Subject: 32-position pick-and-place tool for our robot cells

We install and service robot cells for plants that grind and harden steel pins, and we build our own field equipment. We now need a multi-finger pick-and-place tool for the end of the robot's arm. It should lift a full tray of pins at once, because picking them one by one holds up the cell. We expect to build ten a year.

The pins stand upright in the tray with 20 mm free. They are 7.5 to 9.5 mm thick, up to 115 mm long and up to 65 g, often with a film of oil. A pin may stand 0.6 mm off its place. There are four rows of eight, 104 mm apart. In each row the pins stand in pairs, 25 mm apart, with the pairs centred 59.5 and 128 mm either side of the row's middle. The robot accelerates at up to 2 g. It must be able to drop any single pin as a reject, and must know which positions hold one. No pin may fall if air or current fails.

The robot's face is closed. It has a 34 mm spigot and four M6 threads at 49 x 20 mm, one with an 8 mm hollow dowel standing 2.5 mm proud. Beside it hang one 8 mm hose with air at 6 bar and one five-core cable with an angled M12 A-coded socket: 24 V at 3 A, RS-485 and shield.

Please stay within 370 x 400 mm in plan, 125 mm from robot face to fingertips, and 7 kg without pins. Our technicians must be able to change one position on site with hand tools, leaving the others in place.

Material, bought parts and labour should stay under 15,000 euros a tool. We have CNC mills and lathes, a saw, welding, sheet-metal work and printers, and regular suppliers for castings, mouldings, rubber, electronics, coatings and automation parts.

**Design reasoning**

**What 32 oily pins ask of the grip**

A 65 g pin lifted at 2 g pulls with 0.065 × 3 × 9.81 = 1.9 N. All 32 pull with 61 N. Moved sideways at 2 g, a pin pushes with 1.3 N, and its centre hangs about 50 mm below the grip, so it also prises the fingers with some 64 N mm. Oil is the hard case, so I count on a friction of 0.2 there and 0.5 on a dry pin.

**One gripper for each pin**

One cylinder could close a whole row through a sliding comb of jaws. It would be light, but it can't drop a single reject. Each pin therefore gets its own gripper.

Small electric grippers would do it and need no air. At around 500 euros each, 32 of them cost 16,000 euros, more than the whole tool may. I take bought parallel air grippers with a 6 mm bore, 3 mm of piston stroke and 2 mm of travel on each jaw.

At 6 bar the piston pushes with 28.3 mm² × 0.6 = 17 N. The slanted slots raise that by 3/2, and after friction I expect about 19 N for the pair. A closing spring adds about 5.6 N. Opening works against the spring: at 4 bar the rod side gives 23.4 mm² × 0.4 = 9.4 N against 7.7 N.

**Grippers wider than their pitch**

A body is 20 mm wide, and its tube elbows stand out 6 mm on one side. Set square in a row, that makes 26 mm on a 25 mm pitch. I turn every gripper by 30 degrees. Neighbours then stand 12.5 mm apart across their width, and 11 mm fingers pass each other with at least 1.5 mm between them.

**Finding a pin that stands aside**

Each finger has a 120 degree vee, 7 mm wide, with a nitrile pad of 80 Shore A sunk in it. Nitrile bears the oil. A 9.5 mm pin leaves each jaw 0.5 mm of opening to spare, and a 7.5 mm pin leaves 0.3 mm of closing.

The vee alone would take up little error, so it flares 0.9 mm deeper over the last 4 mm. At the tip the flank then lies 6.92 × sin 60° = 5.99 mm from the gripper's axis, and a pin of 4.75 mm radius may stand 1.2 mm aside in any direction.

The vee also raises the grip. The pair's 24.6 N becomes 24.6 / cos 30° = 28.4 N on the flanks, which holds 5.7 N at a friction of 0.2. The fingers are 7075-T6, because the flare leaves only 0.5 mm of metal behind the vee at the tip.

**Valves on the tool, not at the robot's base**

Each gripper needs two tubes. With the valves at the robot's base, 64 tubes would cross the wrist, and the robot offers one hose. So four bus-driven manifolds of eight valves ride on the tool, clipped to two 35 mm DIN rails across the ends of the bars. Their lids end 7 mm below the robot's face.

A valve without current closes its gripper. The 32 coils of 0.4 W take 0.53 A, and switches and boards about 0.5 A more, out of 3 A.

**A frame inside 7 kg**

A 10 mm aluminium plate over the whole 281 x 312 mm field would weigh 2.4 kg. I use an X-shaped plate of about 0.8 kg and four bars across it. Both are 6061-T6.

The plate's web is 10 mm thick. Eight feet on its underside stand 15 mm below the web, which makes room for the air block and boards without loose spacers. At 2 g upward each bar pulls with about 50 N. At the arms' narrowest section, 2 × 21 mm beside the 29 mm holes, the outer bar causes about 4 MPa. With that section all the way from the mount's screws, the plate would sag 50 × 131³ / (3 × 70,000 × 3,500) = 0.15 mm.

The wrist mount is 19 mm high and lifts the robot's face above the valves. Its bore takes the spigot, and one screw hole has the dowel's seat, so the tool goes on one way only.

**Stations that come off singly**

Each gripper hangs on a bracket held under the bar by one M4 screw. A 7 mm pilot places it, and a shoulder against the bar's edge squares it. Two reamed seats take the gripper's centring sleeves. All four bars are alike and carry every hole, so the shop needs one program.

**Air, leads and boards**

An air block under the plate splits the supply into four 6 mm hoses. It carries a check valve and a pressure switch set to 5 bar, which stops the robot. The check valve alone would only bridge a dip, so a bought reservoir of 32 cm³ hangs behind it, under the middle of the plate. The hand vent sits in its foot, 22 mm above the fingertips and so clear of the pins' tops. Inlet and M12 plug face the 35 mm gap between plate and right rail, 29 mm apart, so both can be connected by hand under the closed flange.

The cable has five cores, so 32 switch leads can't go up it. They end at two input boards under the plate, which report over RS-485. Six rail terminals spread the power, four of them with 1 A fuses.

Hoses, switch leads and tubes keep to three layers, 49.5, 42.5 and 36.6 to 38.8 mm above the fingertips. Snap-in combs hold them.

**Making ten a year**

Ten tools don't pay for casting or injection tooling. Plate, mount, bars, brackets, fingers and air block are milled and anodised, the fingers hard anodised. The board covers are milled from polycarbonate and the trays laser-cut from 2 mm sheet. The combs are printed in PETG. Only the pads, 640 a year, earn a simple press mould, which has a flat lid.

**Assembly and service**

1. Mount, air block, reservoir with its short hose, and tube combs go on the plate, then the bars with their lead combs and hose clips. One M4 screw holds the reservoir, from above through a slot in the mount.
2. Each station is built and tested on the bench, then screwed under its bar.
3. The loaded rails go on from above, and each board with its tray and cover from below with two screws.
4. Tubes and leads are laid last.

On site, four screws go up through 11 mm holes in the plate into the robot. To change a station, the technician shuts off the air, empties the reservoir by the hand vent, pulls two tubes, unplugs one lead, undoes one screw and eases the station down past its neighbours' leads.

**Check against the brief**

- 32 positions on the given grid, pins of 7.5 to 9.5 mm: met.
- 20 mm free height: met. The fingers take 18 mm.
- 65 g at 2 g: met by calculation. At 5 bar an oily pin is held with about 5 N against 1.9 N. Friction, and the sideways hold on a 115 mm pin, are to be tested.
- Pin 0.6 mm off its place: to be tested. I estimate 0.5 mm of error in tool and wrist, which leaves 0.7 mm of the 1.2.
- Dropping single rejects: met, with one valve for each gripper.
- Knowing which positions hold a pin: to be tested. With a 7.5 mm pin the piston stops only 0.5 mm short of its empty position, less what the pads give, so the switches need careful setting. Their repeatability must first be compared with that distance.
- No pin falls without air or current: to be tested. Without current the air still holds. Without air the spring holds 3.2 N on a dry pin but 1.3 N on an oily one. That is twice its weight at rest, yet less than the 1.9 N of a 2 g lift. A 2 g move sideways could tip even a dry pin: over 14 mm of grip the spring bears about 5.6 × 7 = 39 N mm, against 64. So the reservoir has to keep the grip until the pressure switch has stopped the robot. At 1.5 bar the air still adds 19 × 1.5 / 6 = 4.8 N, and the pair's 10.4 N bear 73 N mm and hold 2.4 N on an oily pin. Between the switch's 5 bar and that, the reservoir gives 32 × 3.5 = 112 cm³ of free air. If the robot took a whole second to stop, each gripper with its valve could leak 3.5 cm³ in that time, which I expect only of a damaged seal. A manifold's hose that comes off would leave at least its eight pins to their springs, and a gripper's closing tube its own pin. Check valves nearer the grippers aren't in the model yet, and have to be worked out for that case. Before release, shutting off the air during 2 g moves, up and sideways, must drop none of 32 oily 115 mm pins.
- Size: met, about 327 x 353 mm with the leads, and 110 mm high. The reservoir lies within that.
- 7 kg: 6.35 kg by estimate with the reservoir, to be weighed.
- Robot face, hose and 3 A: met. Cable: to be tried, since the angled socket's arm clears the plate's edge by only an estimated 1.2 mm, and a thick socket may not fit. The air block's ear would then have to reach further out.
- Changing one position on site: to be tried with all lines in place. One screw, two tubes and one lead hold it.
- 15,000 euros: not costed. Prices for the bought parts and our shop hours have to be added up before release. Air grippers, one bar design and almost no tooling serve it.

Two more weak spots are mine. The thin fingertips will bend in a crash, so the side load they bear is still to be calculated, and the polycarbonate covers must be tried with the plant's oil.

design.py (build123d, millimetres) builds the pieces and their assembly, and ends with product, the parts list, where each made piece names the folder of its shop programs. Its other words: bodies: what moves as one, the first standing still; joins: how the copies of a body hold; joints: a tree, each at 0 in the pose drawn; stops: copies that meet at the end of a range; couples: gears, screws, belts and cables; springs: their two ends; cables: drawn only; order: each copy with the way it comes from, and how far; show: about six seconds of the product at work; stands: false if it is held, hung or bolted down; mounted: what a wall, door or bench holds; part_of: the larger machine; carries: the load of its use; yearly: how many are made in a year; spec: the ratings, loads, sizes and flows of such a product; drives: what moves each axis; tools: tool points with their payload. Part 1 of 2:

FILE: design.py
"""Pick-and-place end-of-arm tool: 32 parallel air grippers on four bars under an X-shaped plate."""

import math

from build123d import *


LOW = (Align.CENTER, Align.CENTER, Align.MIN)
HIGH = (Align.CENTER, Align.CENTER, Align.MAX)
SIDES = (-1, 1)
CLEAR = {2.5: 2.9, 3: 3.4, 4: 4.5, 6: 6.6}  # clearance holes, ISO 273 medium
PITCH = {2.5: 0.45, 3: 0.5, 4: 0.7, 5: 0.8, 6: 1}
LEAD_IN = 0.3
DOWEL_PRESS, DOWEL_SLIP = 0.02, 0.03  # the dowels are tight in the plate, and free in what meets it

# Layout
ROW_PITCH = 104
ROWS = [(k - 1.5) * ROW_PITCH for k in range(4)]
BAYS = [-ROW_PITCH, ROW_PITCH]  # between the first two bars, and between the last two
PAIR_X, PAIR_PITCH = (59.5, 128), 25
STATIONS = sorted(s * x + t * PAIR_PITCH / 2 for s in SIDES for x in PAIR_X for t in SIDES)
GRIPPER_TURN = -30
GRIPPER_OFFSET = (-4.5, -17.5, 7.5)  # the middle of its top, from the bracket's seat under the bar

# Main plate: origin in the middle of its top
PLATE_T, PLATE_H = 10, 25
FOOT_W, FOOT_IN, FOOT_OUT, FOOT_R, FOOT_DROP = 15, 83, 102.5, 6, 7
PLATE_END = ROWS[-1] + FOOT_W / 2
WAIST_X, FLARE_Y, FLARE_X = 72, 121, 84
NOTCH_X, NOTCH_Y, NOTCH_KNEE, TIP_X = 22, 72, 110, 64.5
PLATE_HOLES = [(44, 61, 34), (47, 102.5, 29), (59.5, 130.5, 12)]  # x, y, diameter
PLATE_SLOT_X, PLATE_SLOT_W, PLATE_SLOT_Y = 11, 13, (25, 59.5)
FOOT_SCREW_X, FOOT_SEAT, CBORE_M6 = 92.5, 14, 11
FOOT_DOWEL_X, FOOT_DOWEL_D, FOOT_DOWEL_L = 99, 3, 8
WRIST_BORE = 34
UNDER_TAPS = {3: (6, 7.5), 4: (7, 8.2)}  # thread and drill depths of the blind holes in its underside

# Wrist mount: origin in the middle of its underside
MOUNT_L, MOUNT_W, MOUNT_H, MOUNT_BEVEL = 144, 78, 19, 13
UNDERCUT_L, UNDERCUT_DEEP, UNDERCUT_H, UNDERCUT_R = 93, 6.5, 12, 6
# The robot's face is the customer's pattern: the bore is an H7 pilot, and one of the four screws carries a hollow dowel, so that the tool goes on one way only
WRIST_HOLES = (49, 20)  # the robot's flange screws, M6, which go in from below through the plate
WRIST_CBORE_DEEP, WRIST_DOWEL_D, WRIST_DOWEL_DEEP = 7, 8, 3  # the dowel's seat is H7
MOUNT_SCREWS, MOUNT_SEAT = (75, 50), 7
MOUNT_SLOTS = [(51.5, 0, 64, 10, 90), (MOUNT_SCREWS[0] / 2, 0, 33, 8.5, 90), (0, MOUNT_SCREWS[1] / 2, 58, 9, 0)]  # x, y, length, width, angle
MOUNT_DOWELS, MOUNT_DOWEL_D, MOUNT_DOWEL_L = [(-62, 0), (62, 12)], 5, 12  # one is off the middle line, so the plate fits one way only

# Gripper bar: origin in the middle of its underside
BAR_L, BAR_H, BAR_WEB, BAR_FLANGE_T, BAR_FLANGE_L, BAR_R = 312, 16.5, 10, 2.5, 298, 3.5
BAR_PAD_H, BAR_END_RUN, BAR_END_DROP, SEAT_PLAY = 11.5, 9, 6.5, 0.2
RAIL_X, RAIL_SEAT_Z = 124.5, 15
CROSS_HOLE_X, CROSS_HOLE_Z, CROSS_HOLE_D = -33, 8, 3
PILOT_D, PILOT_H, PILOT_DEEP, PILOT_PLAY = 7, 1.5, 2, 0.04
BAR_TAP_DEEP, BAR_DRILL_DEEP, RAIL_TAP_DEEP, RAIL_DRILL_DEEP = 10, 12, 8.5, 10.5
COMB_TAP_DEEP, COMB_DRILL_DEEP = 7, 8.5

# Gripper bracket: origin on its screw, at the face that meets the bar
BRACKET_T, BRACKET_RIGHT, BRACKET_BACK, SHOULDER_PLAY = 4, 11, 7, 0.03
TAB_W, TAB_T, TAB_H, SLEEVE_SEAT_D, SLEEVE_SEAT_DEEP = 19, 4, 12, 4.02, 1.8  # the seats are reamed

# Gripper, bought: origin in the middle of its top, jaws along x
BODY_W, BODY_T, BODY_H, GUIDE_H = 20, 10, 28.5, 3.2
BORE, ROD, STROKE, JAW_STROKE = 6, 2.5, 3, 2
CAP_D, CAP_SUNK, CAP_PRESS = 6.2, 1, 0.02  # the cap's seat keeps a wall to the switch grooves
BORE_ROOF, BORE_FLOOR = -3, -13
SPRING_D, SPRING_WIRE, SPRING_Z, SPRING_POCKET = 3.2, 0.4, (-9, -1.6), 3.4
PISTON_SEAL_Z, ROD_SEAL_Z, SEAL_T, SEAL_W, SEAL_GROOVE_T, SEAL_GROOVE_W = -5.6, -14.5, 0.9, 0.9, 0.78, 1.3
WEDGE_PIN_Z, WEDGE_PIN_D, HOOK_T, WEDGE_T, CHAMBER_Z = -22, 1.6, 1.6, 1.1, -18.5  # the wedges' chamber keeps a wall under the switch's clamp screw
BALLS, BALL_D, BALL_Y, BALL_Z = 8, 1.5, 2.6, -BODY_H - GUIDE_H / 2
JAW_IN, JAW_OUT, JAW_W, JAW_END, JAW_SCREW_Z = 3, 7, 5, -42, -38
PORTS = [(1.6, -4), (-1.6, -11.5)]  # y, z: closes, opens
FIX_PITCH, FIX_Z, SLEEVE_D, SLEEVE_H = 12, -15.5, 4, 1.5
GROOVE_X, GROOVE_Y, GROOVE_D = 3, 4, 2.8
SWITCH_Z, SWITCH_SCREW_Z, LEAD_Z = (-27, -5), -22.5, -25.8
BARB_D, BARB_L, BARB_AXIS, BARB_SHOULDER, BARB_TIP = 4.2, 6, 2.8, 2.4, 5.5

# Finger: origin in the middle of its gripping face, at its top
FINGER_X, FINGER_Z = 4, -32  # on the open gripper
FINGER_L, FINGER_W, FINGER_T, FINGER_CORNER = 30, 11, 8, 1.5
TIP_L, TIP_T, TIP_W = 9, 3.2, 9.5
VEE_W, VEE_ANGLE, VEE_R = 7, 120, 1.5
FLARE_L, FLARE_DEEP = 4, 0.9  # the lead-in at the vee's mouth
PAD_W, PAD_L, PAD_T, PAD_R, PAD_LIP, PAD_PLAY = 8, 17, 3, 2.5, 2, 0.1
GRIP_DEEP = 18  # how far a part goes in between the fingers
JAW_PLAY, FINGER_CBORE, FINGER_SEAT = 0.04, 5, 2.7

# Heights in the tool; the fingertips lie at z = 0
GRIPPER_Z = FINGER_L - FINGER_Z
BAR_Z = GRIPPER_Z - GRIPPER_OFFSET[2]
TOP = BAR_Z + BAR_PAD_H + PLATE_H
RAIL_Z = BAR_Z + RAIL_SEAT_Z

# Rail to EN 60715 TH 35-7.5
RAIL_W, RAIL_H, RAIL_HAT, RAIL_T, RAIL_L = 35, 7.5, 27, 1, 322
RAIL_SLOT, RAIL_SLOT_PITCH = (18, 5.2), 25
DECK = RAIL_Z + RAIL_H

# Valve manifold, bought: origin on the rail's top, x away from the wrist
VALVES, VALVE_PITCH, END_T = 8, 9.8, 2
VALVE_IN, VALVE_OUT, VALVE_LOW, VALVE_H = -34.5, 36.5, -2.5, 22
VALVE_Y = [(k - (VALVES - 1) / 2) * VALVE_PITCH for k in range(VALVES)]
STACK = VALVES * VALVE_PITCH
LID_LINE = [(VALVE_IN, 24), (-27, 25.5), (-18, 26), (-6, 25.5), (8, 25), (22, 26), (31, 25), (39, 23)]
LID_SEAMS = (-28, -6, 22)
OUTLET_Z, OUTLET_L = (6, 0.5), 4
GALLERIES = [(-27, 5), (-16, 5), (-5, 5)]
TIE_RODS, TIE_ROD_D = [(-21.5, 5), (33.5, 5)], 3
PANEL_X, PANEL_H, RIB_X, RIB_H = 17.5, 12.5, 24.5, 17
SUPPLY_W, SUPPLY_L, SUPPLY_H, SUPPLY_PORT_Y, BUS_PORT_Y, M8_DEEP = 19, 60, 12.5, 24, 6, 5
HOSE_X, BUS_X = 93, 100  # from the wrist's axis: the lanes of hose and bus cable, and their ports
SUPPLY_END = VALVE_LOW - SUPPLY_H
TUBE_D, CORE_D, LEAD_D, BUS_D, HOSE_D = 2, 1.3, 2.2, 4, 6
TIE_BASE, TIE_H = 12, 7

# Terminals, bought: origin on the rail's top, x towards the wrist
TERMINALS, FUSED, TERMINAL_PITCH = 6, 4, 8
TERMINAL_Y = [(k - (TERMINALS - 1) / 2) * TERMINAL_PITCH for k in range(TERMINALS)]
TERMINAL_HALF, TERMINAL_TOWER, TERMINAL_H, TERMINAL_STEP, TERMINAL_WELL = 38, 30, 21, 13, 10
WELL_X, RIM_X, LEVER_X, LEVER_TOP = (-14, 4), (-17.5, 11), (-15.5, 6.5), TERMINAL_H - 1
ENTRY_Z, OUTER_ENTRY_Z, ENTRY_H, ENTRY_DEEP = (6, 16.5), 11.5, 5, 3
CLAMP_PITCH, CLAMP_D, TOOTH_T, TOOTH_H = 2.4, 1.8, 1.2, 5

# Input board with its tray and cover: origin in the middle of the board
BOARD_OFFSET = -8  # from the middle of the bay
COVER_L, COVER_W, COVER_TOP, COVER_WALL, COVER_ROOF, COVER_SKIRT, COVER_R = 114, 48, 10.9, 2.5, 2, 5.2, 3.5
POSTS, POST_D, COVER_CHAMFER = [(-34, 0), (-10, -7), (-10, 7), (19, 0)], 7.5, 0.5
BOARD_L, BOARD_W, BOARD_T, BOARD_R = 106, 40, 1.6, 3
SOCKET_X = sorted(s * (13 + 10 * k) for s in SIDES for k in range(4))
SOCKET_Y, PRESSURE_SOCKET_X, BUS_SOCKET_Y = 16, 38, -3  # all sockets hang under the board
PLUG_DROP, BUS_SOCKET_DROP, END_WINDOW_L = 8, 3, 14
TRAY_T, TONGUE_W, TONGUE_OVER, STANDOFF_D, STANDOFF_L = 2, 16, 5, 4.2, 6
TRAY_X, TRAY_W = (-40, 25), 24  # it leaves the sockets and the address switch open below
BOARD_Z = BAR_Z - TRAY_T + STANDOFF_L

# Air block: origin on the wrist's axis, at the face that meets the plate
BLOCK_X, BLOCK_W, BLOCK_H, BLOCK_R, BLOCK_INSIDE_R = (-42, 50), 22, 19, 3, 7
EAR_X, EAR_T, EAR_END = 56, 18, 10  # the plug stands so far out that the arm of an angled M12 socket (IEC 61076-2-101) clears the plate's edge
GALLERY_Y, GALLERY_Z, GALLERY_D = -29, -11, 4.2
BLOCK_OUTLETS, BLOCK_SCREWS = (-33, -13, 33, 13), [(-23, -35.5), (44, -14.5)]
BLOCK_PORTS = sorted((0, *BLOCK_OUTLETS))  # the reservoir takes the middle one
G18_D, G18_PITCH, G18_DRILL, G18_DEEP, G18_DRILL_DEEP = 9.73, 0.907, 8.8, 7, 9  # G1/8, ISO 228
PLUG_D, PLUG_PITCH, PLUG_DEEP, PLUG_L = 12, 1, 8, 14
M5_DEEP, PRESSURE_SWITCH_L = 5.5, 24
ELBOW_D, ELBOW_DROP, ELBOW_L, HOSE_INSERT, BUS_PLUG_D, BUS_PLUG_L = 9, 12.5, 15, 10, 8, 12
BLOCK_Z = TOP - PLATE_T

# Air reservoir, bought: origin on its screw, at the face that meets the plate
RESERVOIR_Y = MOUNT_SCREWS[1] / 2  # its screw goes in from above, through the mount's slot
RESERVOIR_D, RESERVOIR_H, RESERVOIR_WALL, RESERVOIR_BOSS, RESERVOIR_REACH = 36, 45, 2, 9, 26  # the last is to the mouth of its hose socket

# Three layers lie under the bars, so that nothing crosses in its own: hoses and bus cables, switch leads, tubes
HOSE_LEVEL, LEAD_LEVEL, TUBE_LEVEL = BLOCK_Z - BLOCK_H - ELBOW_DROP, BAR_Z - 12, BAR_Z - TAB_H - 3.7

# Combs, into which the lines are snapped
COMB_T, COMB_FOOT_T, COMB_FOOT_W, COMB_RIM, COMB_SHOULDER, THROAT = 2.4, 2, 10, 2, 2, 0.8  # a throat is that share of its line
LEAD_LANES = [28 - 4 * k for k in range(5)]  # under a bay's rear bar
FRONT_COMB_X, REAR_COMB_X, CLIP_X = sum(SOCKET_X[4:]) / 4, LEAD_LANES[2], 86.5
FRONT_COMB_REACH, BAR_EDGE = 17.5, FOOT_W / 2 + SEAT_PLAY
RISER_X, RISER_PITCH, PAIR_D, CURTAIN_Y = 75, 6, 4.4, BOARD_OFFSET + BUS_SOCKET_Y
RISER_Y = sorted(s * k * RISER_PITCH for s in SIDES for k in range(1, 5))  # the bus cable passes in the middle
LEG_X, LEG_Y, LEG_D, LEG_H, TUBE_COMB_T = 67, 7, 7.5, 25, 3


def quarters(x, y):
    """A point and its mirror images in both axes."""
    return sorted({(s * x, t * y) for s in SIDES for t in SIDES})


def outline(corners):
    """A face through corners (x, y) or (x, y, radius)."""
    with BuildSketch() as sketch:
        with BuildLine():
            Polyline([c[:2] for c in corners], close=True)
        make_face()
        for x, y, radius in (c for c in corners if len(c) > 2):
            fillet(sketch.vertices().sort_by_distance((x, y, 0))[0], radius)
    return sketch.sketch


def mirrored(half):
    """Corners on the +x side, and back down the -x side."""
    return half + [(-c[0], *c[1:]) for c in half[::-1]]


def turned(profile):
    """The solid that (radius, z) corners sweep about z."""
    face = Plane.XZ * outline(profile)
    with BuildPart() as part:
        revolve(face, Axis.Z)
    return part.part


def drilled(d, deep, lead=LEAD_IN):
    """A blind hole down from z = 0, with its lead-in and the drill's point."""
    r = d / 2
    return turned([(0, 0), (r + lead, 0), (r, -lead), (r, -deep), (0, -deep - r * math.tan(math.radians(31)))])


def tapped(d, deep, drill_deep, pitch=None):
    """A blind tapped hole down from z = 0."""
    r, core = d / 2, round(d - (pitch or PITCH[d]), 1) / 2
    return turned([(0, 0), (r, 0), (r, -deep), (core, -deep), (core, -drill_deep), (0, -drill_deep - core * math.tan(math.radians(31)))])


FEET = [(s * FOOT_SCREW_X, y) for y in ROWS for s in SIDES]
FOOT_DOWELS = [(s * FOOT_DOWEL_X, y) for y in ROWS for s in SIDES]
MOUNT_HOLES = quarters(MOUNT_SCREWS[0] / 2, MOUNT_SCREWS[1] / 2)
FLANGE_HOLES = quarters(WRIST_HOLES[0] / 2, WRIST_HOLES[1] / 2)
WRIST_DOWEL = FLANGE_HOLES[-1]
COMB_HOLES = sorted(s * x for s in SIDES for x in (REAR_COMB_X, FRONT_COMB_X, CLIP_X))
LEG_HOLES = [(s * LEG_X, bay + CURTAIN_Y + t * LEG_Y) for s in SIDES for bay in BAYS for t in SIDES]
ON_BRACKET = Location(GRIPPER_OFFSET, (0, 0, GRIPPER_TURN))


# Made pieces

def plate_outline():
    inner, outer = ROWS[2], ROWS[3]
    quarter = [(WAIST_X, inner - FOOT_W / 2, 10), (FOOT_OUT, inner - FOOT_W / 2), (FOOT_OUT, inner + FOOT_W / 2), (WAIST_X, inner + FOOT_W / 2, 10),
               (WAIST_X, FLARE_Y, 30), (FLARE_X, outer - FOOT_W / 2, 8), (FOOT_OUT, outer - FOOT_W / 2), (FOOT_OUT, PLATE_END),
               (TIP_X, PLATE_END, 10), (NOTCH_X, NOTCH_KNEE, 10), (NOTCH_X, NOTCH_Y, 12)]
    return outline(mirrored([(c[0], -c[1], *c[2:]) for c in quarter[::-1]] + quarter))


def make_main_plate():
    shape = plate_outline()
    arch = Plane.XZ * outline(mirrored([(FOOT_IN, -PLATE_H), (FOOT_IN, -PLATE_T, FOOT_R)]))
    slopes = [Plane.XZ * outline([(s * FOOT_IN, 0), (s * FOOT_OUT, 0), (s * FOOT_OUT, -FOOT_DROP)]) for s in SIDES]
    dowel_hole = drilled(FOOT_DOWEL_D - DOWEL_PRESS, FOOT_DOWEL_L / 2 + 2)
    blind_holes = [(tapped(d, *UNDER_TAPS[d]), places) for d, places in ((4, BLOCK_SCREWS), (3, LEG_HOLES))]
    with BuildPart() as plate:
        extrude(shape, -PLATE_H, dir=(0, 0, 1))
        for cut in (arch, *slopes):
            extrude(cut, PLATE_END, both=True, mode=Mode.SUBTRACT)
        with BuildSketch():
            Circle(WRIST_BORE / 2)
            for x, y, d in PLATE_HOLES:
                with Locations(quarters(x, y)):
                    Circle(d / 2)
            with Locations(quarters(PLATE_SLOT_X, sum(PLATE_SLOT_Y) / 2)):
                SlotOverall(PLATE_SLOT_Y[1] - PLATE_SLOT_Y[0], PLATE_SLOT_W, rotation=90)
        extrude(amount=-PLATE_T, mode=Mode.SUBTRACT)
        with Locations(FEET):
            CounterBoreHole(CLEAR[6] / 2, CBORE_M6 / 2, FOOT_SEAT)
        with Locations(MOUNT_HOLES):
            Hole(6 / 2)
        with Locations((0, RESERVOIR_Y)):
            Hole(CLEAR[4] / 2)
        with Locations(FLANGE_HOLES):  # the robot's screws and their key pass here
            Hole(CBORE_M6 / 2)
        for hole, places in blind_holes:  # for the air block and the tube combs
            with Locations([Location((x, y, -PLATE_T), (180, 0, 0)) for x, y in places]):
                add(hole, mode=Mode.SUBTRACT)
        with Locations(MOUNT_DOWELS):
            CounterSinkHole((MOUNT_DOWEL_D - DOWEL_PRESS) / 2, MOUNT_DOWEL_D / 2 + LEAD_IN, counter_sink_angle=90)
        with Locations([Location((x, y, -PLATE_H), (180, 0, 0)) for x, y in FOOT_DOWELS]):
            add(dowel_hole, mode=Mode.SUBTRACT)
    return plate.part


def make_wrist_mount():
    dowel_hole = drilled(MOUNT_DOWEL_D + DOWEL_SLIP, MOUNT_DOWEL_L / 2 + 2)
    with BuildPart() as mount:
        Box(MOUNT_L, MOUNT_W, MOUNT_H, align=LOW)
        chamfer(mount.edges().filter_by(Axis.Y).group_by(Axis.Z)[-1], MOUNT_BEVEL)
        with BuildSketch():
            with Locations(quarters(0, MOUNT_W / 2 + UNDERCUT_DEEP)):
                RectangleRounded(UNDERCUT_L, 4 * UNDERCUT_DEEP, UNDERCUT_R)
        extrude(amount=UNDERCUT_H, mode=Mode.SUBTRACT)
        with BuildSketch():
            Circle(WRIST_BORE / 2)
            for x, y, length, width, angle in MOUNT_SLOTS:
                with Locations(quarters(x, y)):
                    SlotOverall(length, width, rotation=angle)
        extrude(amount=MOUNT_H, mode=Mode.SUBTRACT)
        with Locations([(x, y, MOUNT_H) for x, y in MOUNT_HOLES]):
            CounterBoreHole(CLEAR[6] / 2, CBORE_M6 / 2, MOUNT_H - MOUNT_SEAT)
        with Locations([Location((x, y, 0), (180, 0, 0)) for x, y in FLANGE_HOLES]):
            CounterBoreHole(CLEAR[6] / 2, CBORE_M6 / 2, WRIST_CBORE_DEEP)
        with Locations((*WRIST_DOWEL, MOUNT_H)):
            Cylinder(WRIST_DOWEL_D / 2, WRIST_DOWEL_DEEP, align=HIGH, mode=Mode.SUBTRACT)
        for place, d in (((0, 0), WRIST_BORE), (WRIST_DOWEL, WRIST_DOWEL_D)):
            with Locations((*place, MOUNT_H)):
                Cone(d / 2, d / 2 + LEAD_IN, LEAD_IN, align=HIGH, mode=Mode.SUBTRACT)
        with Locations([Location((x, y, 0), (180, 0, 0)) for x, y in MOUNT_DOWELS]):
            add(dowel_hole, mode=Mode.SUBTRACT)
    return mount.part


def bar_web():
    """The bar above its flange, widened to a pad under each foot of the plate."""
    web, pad = BAR_WEB / 2, FOOT_W / 2
    side = [(FOOT_IN - 1, web, BAR_R), (FOOT_IN - 1, pad + BAR_R), (FOOT_OUT + 1, pad + BAR_R), (FOOT_OUT + 1, web, BAR_R), (BAR_L / 2, web)]
    shape = outline(mirrored(side + [(c[0], -c[1], *c[2:]) for c in side[::-1]]))
    with BuildSketch() as sketch:
        add(shape)
        Rectangle(BAR_L, FOOT_W, mode=Mode.INTERSECT)
    return sketch.sketch


def bar_flange():
    side = [(BAR_FLANGE_L / 2, FOOT_W / 2), (BAR_L / 2, BAR_WEB / 2)]
    return outline(mirrored(side + [(x, -y) for x, y in side[::-1]]))


def make_gripper_bar():
    web, flange = bar_web(), bar_flange()
    ends = [Plane.XZ * outline([(s * (BAR_L / 2 - BAR_END_RUN), BAR_H), (s * BAR_L / 2, BAR_H), (s * BAR_L / 2, BAR_H - BAR_END_DROP)]) for s in SIDES]
    screw_hole, rail_hole, comb_hole = tapped(4, BAR_TAP_DEEP, BAR_DRILL_DEEP), tapped(4, RAIL_TAP_DEEP, RAIL_DRILL_DEEP), tapped(3, COMB_TAP_DEEP, COMB_DRILL_DEEP)
    dowel_hole = drilled(FOOT_DOWEL_D + DOWEL_SLIP, FOOT_DOWEL_L / 2 + 2)
    with BuildPart() as bar:
        extrude(flange, BAR_FLANGE_T, dir=(0, 0, 1))
        extrude(web, BAR_H, dir=(0, 0, 1))
        for end in ends:
            extrude(end, FOOT_W, both=True, mode=Mode.SUBTRACT)
        with Locations([(s * (FOOT_IN + FOOT_OUT) / 2, 0, BAR_PAD_H) for s in SIDES]):
            Box(FOOT_OUT - FOOT_IN + 2 * SEAT_PLAY, FOOT_W, BAR_H, align=LOW, mode=Mode.SUBTRACT)
        with Locations([(s * RAIL_X, 0, RAIL_SEAT_Z) for s in SIDES]):  # seats of the TH 35 rails
            Box(RAIL_HAT + 2 * SEAT_PLAY, FOOT_W, BAR_H, align=LOW, mode=Mode.SUBTRACT)
            add(rail_hole, mode=Mode.SUBTRACT)
        with Locations(quarters(FOOT_SCREW_X, 0)):
            Hole(6 / 2)
        with Locations([(s * FOOT_DOWEL_X, 0, BAR_PAD_H) for s in SIDES]):
            add(dowel_hole, mode=Mode.SUBTRACT)
        with Locations([Location((x, 0, 0), (180, 0, 0)) for x in (0, *STATIONS)]):
            add(screw_hole, mode=Mode.SUBTRACT)
        with Locations([Location((x, 0, 0), (180, 0, 0)) for x in COMB_HOLES]):
            add(comb_hole, mode=Mode.SUBTRACT)
        with Locations(Location((CROSS_HOLE_X, -BAR_WEB / 2, CROSS_HOLE_Z), (90, 0, 0))):
            Hole(CROSS_HOLE_D / 2)
        with Locations([(x, 0, 0) for x in STATIONS]):
            Cylinder(PILOT_D / 2, PILOT_DEEP, align=LOW, mode=Mode.SUBTRACT)
            Cone(PILOT_D / 2 + LEAD_IN, PILOT_D / 2, LEAD_IN, align=LOW, mode=Mode.SUBTRACT)
    return bar.part


def on_bracket(x, y, z=0):
    """A point of the gripper in the bracket's coordinates."""
    return tuple((ON_BRACKET * Pos(x, y, z)).position)


def bracket_outline():
    left, right = (on_bracket(s * TAB_W / 2, BODY_T / 2)[:2] for s in SIDES)
    rise = (BRACKET_RIGHT - right[0]) / math.tan(math.radians(-GRIPPER_TURN))
    return outline([left, right, (BRACKET_RIGHT, right[1] + rise), (BRACKET_RIGHT, BRACKET_BACK, 2), (left[0], BRACKET_BACK, 2)])


def bracket_tab():
    return outline([on_bracket(s * TAB_W / 2, BODY_T / 2 + t * TAB_T)[:2] for s, t in ((-1, 0), (1, 0), (1, 1), (-1, 1))])


def make_gripper_bracket():
    shape, tab = bracket_outline(), bracket_tab()
    with BuildPart() as bracket:
        extrude(shape, BAR_FLANGE_T, dir=(0, 0, 1))
        with Locations((0, -FOOT_W / 2 - SHOULDER_PLAY, 0)):  # leaves the shoulder that squares it on the bar's edge
            Box(2 * PAIR_PITCH, 2 * FOOT_W, BAR_FLANGE_T, align=(Align.CENTER, Align.MIN, Align.MIN), mode=Mode.SUBTRACT)
        extrude(shape, BRACKET_T, dir=(0, 0, -1))
        extrude(tab, TAB_H, dir=(0, 0, -1))
        Cylinder((PILOT_D - PILOT_PLAY) / 2, PILOT_H, align=LOW)
        chamfer(bracket.edges().filter_by(GeomType.CIRCLE).group_by(Axis.Z)[-1], LEAD_IN)
        Hole(CLEAR[4] / 2)
        with Locations([ON_BRACKET * Location((s * FIX_PITCH / 2, BODY_T / 2, FIX_Z), (90, 0, 0)) for s in SIDES]):
            CounterBoreHole(CLEAR[2.5] / 2, SLEEVE_SEAT_D / 2, SLEEVE_SEAT_DEEP, TAB_T)  # for the gripper's centring sleeves
    return bracket.part


VEE_DEEP = VEE_W / 2 / math.tan(math.radians(VEE_ANGLE / 2))
FINGER_SLOT_L = FINGER_Z - JAW_END + JAW_W / 2
FINGER_SCREW_Z = JAW_SCREW_Z - FINGER_Z
PAD_Z = PAD_LIP + PAD_L / 2 - FINGER_L


def finger_outline():
    """Seen from the side that grips: across, and along z."""
    return outline(mirrored([(FINGER_W / 2, 0), (FINGER_W / 2, TIP_L - FINGER_L), (TIP_W / 2, -FINGER_L)]))


def gripping_vee():
    """The room for the part. It centres round parts of 7.5 to 9.5, with stroke to spare both ways, and flares at the tip to find one that stands 1.2 aside."""
    half = VEE_W / 2 * (VEE_DEEP + FLARE_DEEP) / VEE_DEEP
    section = Plane.XY.offset(FLARE_L - FINGER_L) * outline([(-FLARE_DEEP, -half), (VEE_DEEP, 0, VEE_R), (-FLARE_DEEP, half)])
    with BuildPart() as room:
        extrude(section, FINGER_L - FLARE_L, dir=(0, 0, 1))
        extrude(section, math.hypot(FLARE_DEEP, FLARE_L), dir=Vector(FLARE_DEEP, 0, -FLARE_L).normalized())
    return room.part


def make_finger():
    blank, vee = Plane.YZ * finger_outline(), gripping_vee()
    taper = Plane.XZ * outline([(FINGER_T, TIP_L - FINGER_L), (FINGER_T, -FINGER_L), (TIP_T, -FINGER_L)])
    corners = [outline([(FINGER_T, s * (FINGER_W / 2 - FINGER_CORNER)), (FINGER_T, s * FINGER_W / 2), (FINGER_T - FINGER_CORNER, s * FINGER_W / 2)]) for s in SIDES]
    with BuildPart() as finger:
        extrude(blank, FINGER_T, dir=(1, 0, 0))
        extrude(taper, FINGER_W, both=True, mode=Mode.SUBTRACT)
        for corner in corners:
            extrude(corner, FINGER_L, dir=(0, 0, -1), mode=Mode.SUBTRACT)
        add(vee, mode=Mode.SUBTRACT)
        with BuildSketch(Plane.YZ):
            SlotOverall(2 * FINGER_SLOT_L, JAW_W + JAW_PLAY, rotation=90)
        extrude(amount=JAW_OUT - FINGER_X, mode=Mode.SUBTRACT)
        with BuildSketch(Plane.YZ):  # the pad's pocket, whose lip takes the part's pull
            with Locations((0, PAD_Z)):
                RectangleRounded(PAD_W, PAD_L, PAD_R)
        extrude(amount=PAD_T, mode=Mode.SUBTRACT)
        with Locations(Location((FINGER_T, 0, FINGER_SCREW_Z), (0, 90, 0))):
            CounterBoreHole(CLEAR[2.5] / 2, FINGER_CBORE / 2, FINGER_SEAT)
    return finger.part


def make_finger_pad():
    """Nitrile of 80 Shore A, in the finger's coordinates. The flare runs on into it, so only rubber grips and no edge stands in the part's way"""
    vee = gripping_vee()
    with BuildPart() as pad:
        with BuildSketch(Plane.YZ):
            with Locations((0, PAD_Z)):
                RectangleRounded(PAD_W - PAD_PLAY, PAD_L - PAD_PLAY, PAD_R)
        extrude(amount=PAD_T)
        add(vee, mode=Mode.SUBTRACT)
    return pad.part


def make_air_block():
    """A gallery from the inlet to the pressure switch, and an ear for the wrist plug. Inlet and plug face the open side between plate and rail."""
    (left, right), front, back = BLOCK_X, GALLERY_Y - BLOCK_W / 2, GALLERY_Y + BLOCK_W / 2
    ear = [(right, right - EAR_X - EAR_END, BLOCK_INSIDE_R), (EAR_X, -EAR_END, BLOCK_R), (EAR_X, EAR_END, BLOCK_R), (EAR_X - EAR_T, EAR_END, BLOCK_R), (EAR_X - EAR_T, back, BLOCK_INSIDE_R)]
    shape = outline([(left, front, BLOCK_R), (right, front, BLOCK_R), *ear, (left, back, BLOCK_R)])
    inlet, port = tapped(G18_D, G18_DEEP, G18_DRILL_DEEP, G18_PITCH), tapped(5, M5_DEEP, BLOCK_H + GALLERY_Z)
    with BuildPart() as block:
        extrude(shape, BLOCK_H, dir=(0, 0, -1))
        with Locations(Location((left, GALLERY_Y, GALLERY_Z), (0, -90, 0))):
            CounterBoreHole(GALLERY_D / 2, 5 / 2, M5_DEEP)
        with Locations(Location((right, GALLERY_Y, GALLERY_Z), (0, 90, 0))):
            add(inlet, mode=Mode.SUBTRACT)
        with Locations([Location((x, GALLERY_Y, -BLOCK_H), (180, 0, 45)) for x in BLOCK_PORTS]):
            add(port, mode=Mode.SUBTRACT)
        with Locations(Location((EAR_X, 0, GALLERY_Z), (0, 90, 0))):
            Hole(PLUG_D / 2)
        with Locations(BLOCK_SCREWS):
            Hole(CLEAR[4] / 2)
    return block.part


def snap_seat(seat, line):
    """A round seat at the origin, with a throat and a lead-in that open towards -y."""
    throat, lip = THROAT * line / 2, seat / 2 + 0.3
    mouth = outline(mirrored([(throat, 0), (throat, -lip), (throat + 0.4, -lip - 0.8), (throat + 0.4, -lip - COMB_RIM)]))
    with BuildSketch() as sketch:
        Circle(seat / 2)
        add(mouth)
    return sketch.sketch


def bar_comb(lines, level, reach, foot):
    """A wall with a seat for each line (x, diameter), on a foot under the bar and a shoulder at its edge. Its origin is on its screw."""
    z, left, right = level - BAR_Z, min(x - d / 2 for x, d in lines) - COMB_RIM, max(x + d / 2 for x, d in lines) + COMB_RIM
    low, seats = z - max(d for _, d in lines) / 2 - 1.1, [Pos(x, z) * snap_seat(d, d) for x, d in lines]
    side = Plane.YZ.offset(foot[0]) * outline([(-COMB_FOOT_W / 2, -COMB_FOOT_T), (reach + COMB_T, -COMB_FOOT_T), (reach + COMB_T, COMB_SHOULDER), (BAR_EDGE, COMB_SHOULDER), (BAR_EDGE, 0), (-COMB_FOOT_W / 2, 0)])
    with BuildPart() as comb:
        with BuildSketch(Plane.XZ.offset(-reach)):
            with Locations((left, low)):
                Rectangle(right - left, -low, align=Align.MIN)
            add(seats, mode=Mode.SUBTRACT)
        extrude(amount=-COMB_T)
        extrude(side, foot[1] - foot[0], dir=(1, 0, 0))
        Hole(CLEAR[3] / 2)
    return comb.part


def make_front_comb():
    """Holds four leads of a bay's front row just before their plugs."""
    return bar_comb([(x - FRONT_COMB_X, LEAD_D) for x in SOCKET_X[4:]], LEAD_LEVEL, FRONT_COMB_REACH, (-COMB_FOOT_W / 2, COMB_FOOT_W / 2))


def make_rear_comb():
    """Holds four leads of a bay's rear row, and has a seat for the pressure switch's."""
    return bar_comb([(x - REAR_COMB_X, LEAD_D) for x in LEAD_LANES], LEAD_LEVEL, BAR_EDGE, (-COMB_FOOT_W / 2, COMB_FOOT_W / 2))


def make_hose_clip():
    """Holds a manifold's hose and bus cable under an inner bar."""
    comb = bar_comb([(HOSE_X - CLIP_X, HOSE_D), (BUS_X - CLIP_X, BUS_D)], HOSE_LEVEL, BAR_EDGE, (FOOT_IN + SEAT_PLAY - CLIP_X, BUS_X - CLIP_X))
    with BuildPart() as clip:
        add(comb)
        chamfer(clip.edges().filter_by(Axis.Z).group_by(Axis.X)[0].sort_by(Axis.Y)[-1], COMB_SHOULDER)  # clears the gripper beside it
    return clip.part


def make_tube_comb():
    """Holds a manifold's eight pairs of tubes where they rise. It hangs under the plate on two legs, between which its origin lies."""
    seat, reach = Rot(0, 0, 90) * snap_seat(PAIR_D, TUBE_D), RISER_X - LEG_X
    with BuildPart() as comb:
        with BuildSketch(Plane.XY.offset(-LEG_H)):
            with Locations((-LEG_D / 2, 0)):
                RectangleRounded(LEG_D / 2 + reach + PAIR_D / 2 + 1.3, 2 * RISER_Y[-1] + PAIR_D + 2 * COMB_RIM, 1, align=(Align.MIN, Align.CENTER))
            with Locations([(reach, y) for y in RISER_Y]):
                add(seat, mode=Mode.SUBTRACT)
        extrude(amount=TUBE_COMB_T)
        with Locations(quarters(0, LEG_Y)):
            Cylinder(LEG_D / 2, LEG_H, align=HIGH)
            Hole(CLEAR[3] / 2)
    return comb.part


TRAY_SCREWS = [(0, s * ROW_PITCH / 2 - BOARD_OFFSET) for s in SIDES]


def make_board_tray():
    front, back, half = TRAY_SCREWS[0][1] - TONGUE_OVER, TRAY_SCREWS[1][1] + TONGUE_OVER, TRAY_W / 2
    left, right = ([(s * TONGUE_W / 2, front, 3), (s * TONGUE_W / 2, -half, 1), (x, -half, 3), (x, half, 3), (s * TONGUE_W / 2, half, 1), (s * TONGUE_W / 2, back, 3)] for s, x in zip(SIDES, TRAY_X))
    shape = outline(right + left[::-1])
    with BuildPart() as tray:
        extrude(shape, TRAY_T, dir=(0, 0, 1))
        with Locations(TRAY_SCREWS):
            Hole(CLEAR[4] / 2)
        with Locations(POSTS):
            Hole(STANDOFF_D / 2)
    return tray.part


def make_input_board():
    with BuildPart() as board:
        with BuildSketch():
            RectangleRounded(BOARD_L, BOARD_W, BOARD_R)
            with Locations(POSTS):
                Circle(3.2 / 2, mode=Mode.SUBTRACT)
        extrude(amount=BOARD_T)
    return board.part


def make_board_cover():
    """Its origin lies on the board's top, where the posts bear."""
    with BuildPart() as cover:
        with BuildSketch(Plane.XY.offset(COVER_TOP)):
            RectangleRounded(COVER_L, COVER_W, COVER_R)
        extrude(amount=-COVER_TOP - COVER_SKIRT)
        chamfer(cover.edges().group_by(Axis.Z)[-1], COVER_CHAMFER)
        with BuildSketch(Plane.XY.offset(COVER_TOP - COVER_ROOF)):
            RectangleRounded(COVER_L - 2 * COVER_WALL, COVER_W - 2 * COVER_WALL, COVER_R)
        extrude(amount=-COVER_TOP - COVER_SKIRT, mode=Mode.SUBTRACT)
        with Locations((0, BUS_SOCKET_Y, 0)):  # windows for the bus plugs
            Box(COVER_L, END_WINDOW_L, COVER_SKIRT, align=HIGH, mode=Mode.SUBTRACT)
        with Locations(POSTS):
            Cylinder(POST_D / 2, COVER_TOP - COVER_ROOF, align=LOW)
        with Locations([(x, y, COVER_TOP) for x, y in POSTS]):
            Hole(CLEAR[3] / 2)
    return cover.part


# The gripper: a wedge-hook parallel gripper, sold as a unit

def make_gripper_housing():
    cavity = turned([(0, 0), (CAP_D / 2, 0), (CAP_D / 2, BORE_ROOF), (BORE / 2, BORE_ROOF), (BORE / 2, BORE_FLOOR), (ROD / 2 + 0.03, BORE_FLOOR),
                     (ROD / 2 + 0.03, CHAMBER_Z), (0, CHAMBER_Z)])
    with BuildPart() as housing:
        Box(BODY_W, BODY_T, BODY_H, align=HIGH)
        chamfer(housing.edges().filter_by(Axis.Z), 0.5)
        add(cavity, mode=Mode.SUBTRACT)
        with Locations((0, 0, ROD_SEAL_Z)):
            Cylinder(ROD / 2 + SEAL_GROOVE_T, SEAL_GROOVE_W, mode=Mode.SUBTRACT)
        with Locations((0, 0, CHAMBER_Z)):
            Box(13, HOOK_T + 2 * WEDGE_T + 0.3, BODY_H, align=HIGH, mode=Mode.SUBTRACT)
        with Locations(quarters(GROOVE_X, GROOVE_Y)):  # switch grooves
            Cylinder(GROOVE_D / 2, BODY_H, align=HIGH, mode=Mode.SUBTRACT)
        with Locations((7, -2.5), (-7, 2.5)):
            Cylinder(1, 1.5, align=HIGH, mode=Mode.SUBTRACT)
        with Locations([Location((s * FIX_PITCH / 2, BODY_T / 2, FIX_Z), (-90, 0, 0)) for s in SIDES]):
            Cylinder(SLEEVE_D / 2, SLEEVE_H, align=LOW)  # its centring sleeves, as one with it
            Hole(2.5 / 2)
        with Locations([Location((BODY_W / 2, y, z), (0, 90, 0)) for y, z in PORTS]):
            Cylinder(3 / 2, 3.2, align=HIGH, mode=Mode.SUBTRACT)
            Cylinder(0.4, BODY_W / 2 - 1.5, align=HIGH, mode=Mode.SUBTRACT)
    return housing.part


def make_gripper_cap():
    """Pressed down to the shoulder of the bore."""
    with BuildPart() as cap:
        with Locations((0, 0, BORE_ROOF)):
            Cylinder((CAP_D + CAP_PRESS) / 2, -BORE_ROOF - CAP_SUNK, align=LOW)
            Cylinder(SPRING_POCKET / 2, SPRING_Z[1] - BORE_ROOF, align=LOW, mode=Mode.SUBTRACT)
    return cap.part


def make_closing_spring():
    """Between cap and piston: 11 coils, 14.5 free, 1.1 N/mm. It pushes with 7.7 N when open and 5 N on the smallest part"""
    with BuildPart() as spring:
        Cylinder(SPRING_D / 2, SPRING_Z[1] - SPRING_Z[0], align=LOW)
        Hole(SPRING_D / 2 - SPRING_WIRE)
    return spring.part


def make_gripper_piston():
    """Piston with its magnet, rod and wedge hook"""
    r, groove, half, stop = BORE / 2 - 0.03, BORE / 2 - SEAL_GROOVE_T, SEAL_GROOVE_W / 2, BORE_FLOOR + STROKE
    pocket, boss = SPRING_POCKET / 2, 2.3
    body = turned([(0, SPRING_Z[0]), (pocket, SPRING_Z[0]), (pocket, BORE_ROOF), (boss, BORE_ROOF), (boss, -4.4), (r, -4.4), (r, PISTON_SEAL_Z + half), (groove, PISTON_SEAL_Z + half),
                   (groove, PISTON_SEAL_Z - half), (r, PISTON_SEAL_Z - half), (r, -8), (boss, -8), (boss, stop), (ROD / 2, stop), (ROD / 2, WEDGE_PIN_Z - 1.5), (0, WEDGE_PIN_Z - 1.5)])
    with BuildPart() as piston:
        add(body)
        with Locations([(0, s * (HOOK_T + ROD) / 2, CHAMBER_Z + STROKE - 0.5) for s in SIDES]):
            Box(ROD, ROD, BODY_H, align=HIGH, mode=Mode.SUBTRACT)
        with Locations((0, 0, WEDGE_PIN_Z)):
            Cylinder(WEDGE_PIN_D / 2, HOOK_T + 2 * WEDGE_T, rotation=(90, 0, 0))
    return piston.part


def ring(bore, z):
    """A square-section sealing ring as it sits"""
    with BuildPart() as seal:
        with Locations((0, 0, z)):
            Cylinder(bore / 2 + SEAL_T, SEAL_W)
            Cylinder(bore / 2, SEAL_W, mode=Mode.SUBTRACT)
    return seal.part


def make_piston_seal():
    return ring(BORE - 2 * SEAL_GROOVE_T, PISTON_SEAL_Z)


def make_rod_seal():
    return ring(ROD - 2 * (SEAL_T - SEAL_GROOVE_T), ROD_SEAL_Z)


GUIDE_WINDOW = BODY_W - 2


def make_gripper_guide():
    """The hardened cross guide with its two ball races."""
    with BuildPart() as guide:
        with Locations((0, 0, -BODY_H)):
            Box(BODY_W, BODY_T - 2, GUIDE_H, align=HIGH)
            Box(GUIDE_WINDOW, JAW_W + 0.2, GUIDE_H, align=HIGH, mode=Mode.SUBTRACT)
        with Locations([(0, s * BALL_Y, BALL_Z) for s in SIDES]):
            Cylinder(BALL_D / 2, GUIDE_WINDOW, rotation=(0, 90, 0), mode=Mode.SUBTRACT)
    return guide.part


def make_ball_row():
    """The guide's balls and their cage, as one solid"""
    pitch = GUIDE_WINDOW / BALLS
    with BuildPart() as row:
        with Locations(Location((0, BALL_Y, BALL_Z), (0, 90, 0))):
            Cylinder(BALL_D / 4, GUIDE_WINDOW - pitch)
            with Locations([(0, 0, (k - (BALLS - 1) / 2) * pitch) for k in range(BALLS)]):
                Sphere(BALL_D / 2)
    return row.part


def make_gripper_jaw():
    slide_in, slide_top = JAW_STROKE + 0.2, -BODY_H - 0.1
    wedge = Plane.XZ.offset(-HOOK_T / 2 - 0.05) * outline([(-2.4, CHAMBER_Z - 1), (5.5, CHAMBER_Z - 1), (5.5, slide_top), (slide_in, slide_top), (-2.4, slide_top + 3)])
    with BuildPart() as jaw:
        with Locations(((slide_in + GUIDE_WINDOW / 2) / 2, 0, slide_top)):
            Box(GUIDE_WINDOW / 2 - slide_in, JAW_W, GUIDE_H - 0.1, align=HIGH)
        with Locations(((JAW_IN + JAW_OUT) / 2, 0, JAW_END)):
            Box(JAW_OUT - JAW_IN, JAW_W, slide_top - JAW_END, align=LOW)
        extrude(wedge, WEDGE_T, dir=(0, 1, 0))
        with BuildSketch(Plane.XZ):
            SlotCenterPoint((JAW_STROKE / 2, WEDGE_PIN_Z - STROKE / 2), (-0.2 * JAW_STROKE / STROKE, WEDGE_PIN_Z + 0.2), WEDGE_PIN_D + 0.04)
        extrude(amount=JAW_W, both=True, mode=Mode.SUBTRACT)
        with Locations([(0, s * BALL_Y, BALL_Z) for s in SIDES]):
            Cylinder(BALL_D / 2 + 0.02, BODY_W, rotation=(0, 90, 0), mode=Mode.SUBTRACT)
        with Locations((0, 0, JAW_SCREW_Z)):
            Cylinder(2.5 / 2, BODY_W, rotation=(0, 90, 0), mode=Mode.SUBTRACT)
    return jaw.part


def make_barb():
    """An elbow that swivels on its hollow stud; the spout, for tube of 1.2 bore, lies along x."""
    spout = turned([(0, 0), (1, 0), (1, BARB_SHOULDER), (0.65, BARB_SHOULDER), (0.65, BARB_TIP - 1.3), (0.8, BARB_TIP - 1.3), (0.55, BARB_TIP), (0, BARB_TIP)])
    with BuildPart() as barb:
        with BuildSketch(Plane.XY.offset(BARB_L)):
            RegularPolygon(4 / 2, 6, major_radius=False)
        extrude(amount=-1.5)
        Cylinder(BARB_D / 2, BARB_L - 1.5, align=LOW)
        Cylinder(3 / 2, 2.8, align=HIGH)
        with Locations(Location((0, 0, BARB_AXIS), (0, 90, 0))):
            add(spout)
            Cylinder(0.4, BARB_TIP, align=LOW, mode=Mode.SUBTRACT)
        with Locations((0, 0, BARB_AXIS + 0.8)):
            Cylinder(0.6, 2 * BARB_L, align=HIGH, mode=Mode.SUBTRACT)
    return barb.part


def make_piston_switch():
    """Its clamp screw and its lead lie below the bracket's tab, so that it can be set in place by 1.5 each way"""
    with BuildPart() as switch:
        with Locations((-GROOVE_X, GROOVE_Y, SWITCH_Z[0])):
            Cylinder(GROOVE_D / 2, SWITCH_Z[1] - SWITCH_Z[0], align=LOW)
        split(bisect_by=Plane.XZ.offset(-BODY_T / 2 + 0.1))
        with Locations((-GROOVE_X, BODY_T / 2, SWITCH_SCREW_Z)):
            Box(1.5, 1.4, 0.4, mode=Mode.SUBTRACT)
    return switch.part


# The manifold and the terminals, which clip to a TH 35 rail

def rail_foot(left, right):
    """An underside from left to right that lies on the rail's flanges and hooks below them."""
    edge, under = RAIL_W / 2, -RAIL_T
    hook = [(edge - 1.5, VALVE_LOW), (edge - 1.5, under), (edge, under), (edge, 0)]
    return [(left, VALVE_LOW), *[(-x, z) for x, z in hook], *hook[::-1], (right, VALVE_LOW)]


def valve_side():
    return Plane.XZ * outline(rail_foot(VALVE_IN, VALVE_OUT - 3) + [(VALVE_OUT, VALVE_LOW + 3), (VALVE_OUT, VALVE_H), (VALVE_IN, VALVE_H)])


VALVE_WELL = (-30, 31, 10)  # from, to, floor
BOARD_WELL = (12, 31, 2, 8.5)  # from, to, floor, roof
SUPPLY_PORTS = [(HOSE_X - RAIL_X, s * SUPPLY_PORT_Y) for s in SIDES]  # M5, one at each end
BUS_PORTS = [(BUS_X - RAIL_X, s * BUS_PORT_Y) for s in SIDES]  # M8, five poles, wired through


def make_manifold_base():
    """Eight base blocks between two end plates, drawn together by tie rods, over the supply block, as one solid"""
    side, half = valve_side(), STACK / 2 + END_T
    rib = Plane.XZ * outline([(-7, 0), (RIB_X, 0), (RIB_X, RIB_H, 6), (-7, RIB_H)])
    panel = Plane.XZ * outline([(-6, 0), (PANEL_X, 0), (PANEL_X, PANEL_H, 4), (-6, PANEL_H)])
    with BuildPart() as base:
        extrude(side, half, both=True)
        for s in SIDES:
            extrude(Pos(0, s * half, 0) * rib, 0.8, dir=(0, -s, 0), mode=Mode.SUBTRACT)
            extrude(Pos(0, s * half, 0) * panel, 1.6, dir=(0, -s, 0), mode=Mode.SUBTRACT)
        with Locations([(PANEL_X + 1, s * half, VALVE_LOW) for s in SIDES]):  # the slits that let the rail's clip spring
            Box(1, 3.6, 11, align=LOW, mode=Mode.SUBTRACT)
        with Locations([(x, k * VALVE_PITCH - STACK / 2, 0) for x in (VALVE_IN, VALVE_OUT) for k in range(VALVES + 1)]):  # seams
            Box(1.2, 0.6, 2 * VALVE_H, mode=Mode.SUBTRACT)
        with Locations([((VALVE_WELL[0] + VALVE_WELL[1]) / 2, y, VALVE_WELL[2]) for y in VALVE_Y]):
            Box(VALVE_WELL[1] - VALVE_WELL[0], VALVE_PITCH - 2, VALVE_H, align=LOW, mode=Mode.SUBTRACT)
        with Locations([(x, 0, z) for x, z in GALLERIES]):  # supply and two exhausts
            Box(4, STACK, 4, mode=Mode.SUBTRACT)
        with Locations([(x, 0, z) for x, z in TIE_RODS]):
            Cylinder(TIE_ROD_D / 2, 2 * half, rotation=(90, 0, 0), mode=Mode.SUBTRACT)
        with Locations([(x, y, z) for x, z in GALLERIES for y in VALVE_Y]):
            Box(2, 3, VALVE_WELL[2] - GALLERIES[0][1], align=LOW, mode=Mode.SUBTRACT)
        with Locations(((BOARD_WELL[0] + BOARD_WELL[1]) / 2, 0, BOARD_WELL[2])):
            Box(BOARD_WELL[1] - BOARD_WELL[0], STACK, BOARD_WELL[3] - BOARD_WELL[2], align=LOW, mode=Mode.SUBTRACT)
        with Locations([(BOARD_WELL[1] - 2, y, BOARD_WELL[2]) for y in VALVE_Y]):
            Box(4, 4, VALVE_WELL[2], align=LOW, mode=Mode.SUBTRACT)
        with Locations([Location((VALVE_IN, y, z), (0, -90, 0)) for y in VALVE_Y for z in OUTLET_Z]):  # push-in outlets for 2 mm tube
            Cylinder(2.6, OUTLET_L, align=LOW)
            Cylinder(1, OUTLET_L, align=LOW, mode=Mode.SUBTRACT)
        with Locations([(VALVE_IN - 1, y, VALVE_H - 6) for y in VALVE_Y]):  # manual overrides
            Box(3, VALVE_PITCH - 4, 5)
        with Locations(((HOSE_X + BUS_X) / 2 - RAIL_X, 0, VALVE_LOW)):  # supply block, with the silencer and the bus unit inside
            Box(SUPPLY_W, SUPPLY_L, SUPPLY_H, align=HIGH)
        with Locations([(x, y, SUPPLY_END) for x, y in SUPPLY_PORTS]):
            Cylinder(5 / 2, M5_DEEP, align=LOW, mode=Mode.SUBTRACT)
            Cylinder(1.5, GALLERIES[0][1] - SUPPLY_END, align=LOW, mode=Mode.SUBTRACT)
        with Locations([(x, y, GALLERIES[0][1]) for x, y in SUPPLY_PORTS]):
            Box(GALLERIES[0][0] - SUPPLY_PORTS[0][0], 3, 3, align=(Align.MIN, Align.CENTER, Align.CENTER), mode=Mode.SUBTRACT)
        with Locations([(x, y, SUPPLY_END) for x, y in BUS_PORTS]):
            Cylinder(8 / 2, M8_DEEP + 1, align=LOW, mode=Mode.SUBTRACT)
    return base.part


def make_tie_rod():
    with BuildPart() as rod:
        Cylinder(TIE_ROD_D / 2, STACK + 2 * END_T, rotation=(90, 0, 0))
    return rod.part


def make_valve():
    """Spool housing, pilot coil and plug"""
    start, end, floor = VALVE_WELL
    width, height, coil = VALVE_PITCH - 2, VALVE_H - floor, 20
    with BuildPart() as valve:
        with Locations((start, 0, floor)):
            Box(end - start - coil - 4, width, height, align=(Align.MIN, Align.CENTER, Align.MIN))
        with Locations((end - 4 - coil / 2, 0, floor + height / 2)):
            Cylinder(width / 2 - 0.2, coil, rotation=(0, 90, 0))
        with Locations((end, 0, floor)):
            Box(4, width, height, align=(Align.MAX, Align.CENTER, Align.MIN))
    return valve.part


def make_station_boards():
    """The eight boards, plugged into one another, each with its decoder and its valve's socket"""
    start, end, floor, _ = BOARD_WELL
    with BuildPart() as boards:
        with Locations(((start + end) / 2, 0, floor)):
            Box(end - start, STACK, 1, align=LOW)
        with Locations([(start + 9, y, floor) for y in VALVE_Y]):
            Box(4, 4, 2, align=LOW)
        with Locations([(end - 2, y, floor) for y in VALVE_Y]):
            Box(4, 4, VALVE_WELL[2] - floor, align=LOW)
        with Locations([(start + 3, y + VALVE_PITCH / 2, floor) for y in VALVE_Y[:-1]]):
            Box(5, 6, 4.5, align=LOW)
    return boards.part

def make_valve_lid():
    half = VALVE_PITCH / 2 - 0.3
    crown = Plane.YZ * outline([(-half, VALVE_H), (half, VALVE_H), (half, VALVE_H + 2.2), (half - 1.6, VALVE_H + 4.2), (1.6 - half, VALVE_H + 4.2), (-half, VALVE_H + 2.2)])
    with BuildPart() as lid:
        with BuildSketch(Plane.XZ):
            with BuildLine():
                Spline(LID_LINE)
                Polyline(LID_LINE[-1], (LID_LINE[-1][0], VALVE_H), (VALVE_IN, VALVE_H), LID_LINE[0])
            make_face()
            with Locations([(x, VALVE_H + 5) for x in LID_SEAMS]):
                Rectangle(0.6, 5.4, mode=Mode.SUBTRACT)
        extrude(amount=half, both=True)
        extrude(crown, 2 * VALVE_OUT, both=True, mode=Mode.INTERSECT)
    return lid.part


SIDE_PLUG = (-14.5, 9.5, 8, 13)  # x, z, width, height


def make_side_plug():
    """The blanked socket by which a further stack could be joined."""
    _, _, width, height = SIDE_PLUG
    with BuildPart() as plug:
        Box(width, 1.6, height, align=(Align.CENTER, Align.MIN, Align.CENTER))
        with Locations((0, 1.6, 0)):
            Box(width - 2, 1.2, height - 4, mode=Mode.SUBTRACT)
    return plug.part


def make_terminal():
    """Two levels, apart unless a fuse joins them. Each has three push-in clamps towards the wrist, one for each wire; the upper also takes a bridge."""
    half, tower, high, well = TERMINAL_HALF, TERMINAL_TOWER, TERMINAL_H, TERMINAL_WELL
    side = Plane.XZ * outline(rail_foot(-half, half) + [(half, TERMINAL_STEP), (tower, TERMINAL_STEP), (tower, high), (RIM_X[1], high), (WELL_X[1], well), (WELL_X[0], well),
                                                        (RIM_X[0], high), (-tower, high), (-tower, 8), (2 - half, 3.5), (-half, 3.5)])
    funnel = Plane.XZ * outline([(-tower, high - TOOTH_H), (RIM_X[0] - 2, high), (-tower, high)])
    clamps = [k * CLAMP_PITCH for k in (-1, 0, 1)]
    with BuildPart() as terminal:
        extrude(side, TERMINAL_PITCH / 2, both=True)
        chamfer([e for e in terminal.edges().filter_by(Axis.Z) if e.length > 5], 0.6)
        extrude(funnel, TERMINAL_PITCH / 2 - TOOTH_T, both=True, mode=Mode.SUBTRACT)  # leaves the side walls standing as teeth
        with Locations([Location((x, y, z), (0, 90, 0)) for x, z in zip((half, tower), ENTRY_Z) for y in clamps]):  # wire entries
            Hole(CLAMP_D / 2, ENTRY_DEEP)
        with Locations([(x - 4, y, z) for x, z in ((half, TERMINAL_STEP), (tower, high)) for y in clamps]):  # their release slots
            Box(3.5, 1.4, 2, align=HIGH, mode=Mode.SUBTRACT)
        with Locations(Location((-tower, 0, OUTER_ENTRY_Z), (0, -90, 0))):
            Box(ENTRY_H, TERMINAL_PITCH - 2.5, ENTRY_DEEP, align=HIGH, mode=Mode.SUBTRACT)
    return terminal.part


def make_fuse_lever():
    side = Plane.XZ * outline([(x, TERMINAL_WELL) for x in WELL_X] + [(x, LEVER_TOP) for x in LEVER_X[::-1]])
    with BuildPart() as lever:
        extrude(side, TERMINAL_PITCH / 2 - 0.3, both=True)
        with Locations([(x, 0, LEVER_TOP) for x in (-11, -6, -1)]):
            Box(1.5, TERMINAL_PITCH, 1, mode=Mode.SUBTRACT)
    return lever.part


def make_fuse_lamp():
    """The blown-fuse window, between the lever and the terminal's slope."""
    def across(z):
        rise = z - TERMINAL_WELL
        return [(WELL_X[1] + (LEVER_X[1] - WELL_X[1]) * rise / (LEVER_TOP - TERMINAL_WELL), z), (WELL_X[1] + (RIM_X[1] - WELL_X[1]) * rise / (TERMINAL_H - TERMINAL_WELL), z)]

    side = Plane.XZ * outline(across(LEVER_TOP - 3) + across(LEVER_TOP)[::-1])
    with BuildPart() as lamp:
        extrude(side, 2.5, both=True)
    return lamp.part


def make_terminal_bridge():
    """A comb in the outer clamps of the fused terminals"""
    floor, prongs = OUTER_ENTRY_Z - ENTRY_H / 2, TERMINAL_Y[-FUSED:]
    with BuildPart() as bridge:
        with Locations((-TERMINAL_TOWER, sum(prongs) / FUSED, floor)):
            Box(1.5, prongs[-1] - prongs[0] + 5, 3, align=(Align.MAX, Align.CENTER, Align.MIN))
        with Locations([(-TERMINAL_TOWER, y, floor) for y in prongs]):
            Box(ENTRY_DEEP, 3, 1, align=(Align.MIN, Align.CENTER, Align.MIN))
    return bridge.part


def make_tie_mount():
    """With its tie drawn tight round a cable that runs along y"""
    with BuildPart() as mount:
        Box(TIE_BASE, TIE_BASE, 1.5, align=HIGH)
        Box(5, 6, TIE_H - BUS_D / 2, align=HIGH)
        with Locations((0, 0, -TIE_H)):
            Cylinder(BUS_D / 2 + 1, 2.5, rotation=(90, 0, 0))
            Cylinder(BUS_D / 2, TIE_BASE, rotation=(90, 0, 0), mode=Mode.SUBTRACT)
    return mount.part


def make_din_rail():
    hat, edge = RAIL_HAT / 2, RAIL_W / 2
    section = Plane.XZ * outline([(-hat, 0, 1.2), (hat, 0, 1.2), (hat, RAIL_H - RAIL_T), (edge, RAIL_H - RAIL_T), (edge, RAIL_H), (hat - RAIL_T, RAIL_H, 1.2), (hat - RAIL_T, RAIL_T),
                                  (RAIL_T - hat, RAIL_T), (RAIL_T - hat, RAIL_H, 1.2), (-edge, RAIL_H), (-edge, RAIL_H - RAIL_T), (-hat, RAIL_H - RAIL_T)])
    with BuildPart() as rail:
        extrude(section, RAIL_L / 2, both=True)
        with BuildSketch():
            with GridLocations(0, RAIL_SLOT_PITCH, 1, 13):
                SlotOverall(*RAIL_SLOT, rotation=90)
        extrude(amount=RAIL_T, mode=Mode.SUBTRACT)
    return rail.part


# Fittings of the air block and the manifolds: each bears at z = 0 with its thread pointing to -z

def fitting(thread, deep, flats, hex_h, body_d, length, socket_d=0, socket_deep=0, bore=0):
    with BuildPart() as part:
        with BuildSketch():
            RegularPolygon(flats / 2, 6, major_radius=False)
        extrude(amount=hex_h)
        Cylinder(body_d / 2, length, align=LOW)
        Cylinder(thread / 2, deep, align=HIGH)
        with Locations((0, 0, length)):
            if socket_d:
                Hole(socket_d / 2, socket_deep)
            if bore:
                Hole(bore / 2)
    return part.part


def make_inlet_fitting():
    return fitting(G18_D, 5.5, 14, 6, 13.6, 21, 8, 14, 5)


def make_outlet_fitting():
    """An elbow that swivels on its stud; the spout lies along x."""
    stud = fitting(5, 4, 8, 4, 7, ELBOW_DROP)
    with BuildPart() as elbow:
        add(stud)
        with Locations((0, 0, 4)):
            Cylinder(ELBOW_D / 2, ELBOW_DROP - 4 + ELBOW_D / 2 + 0.5, align=LOW)
        with Locations(Location((ELBOW_L, 0, ELBOW_DROP), (0, 90, 0))):
            Cylinder(ELBOW_D / 2 - 0.1, ELBOW_L, align=HIGH)
            CounterBoreHole(2.4 / 2, HOSE_D / 2, HOSE_INSERT, ELBOW_L)
        with Locations((0, 0, ELBOW_DROP + 1.5)):
            Cylinder(2.5 / 2, 2 * ELBOW_DROP, align=HIGH, mode=Mode.SUBTRACT)
    return elbow.part


def make_blanking_plug():
    return fitting(5, 4, 8, 3, 7, 3)
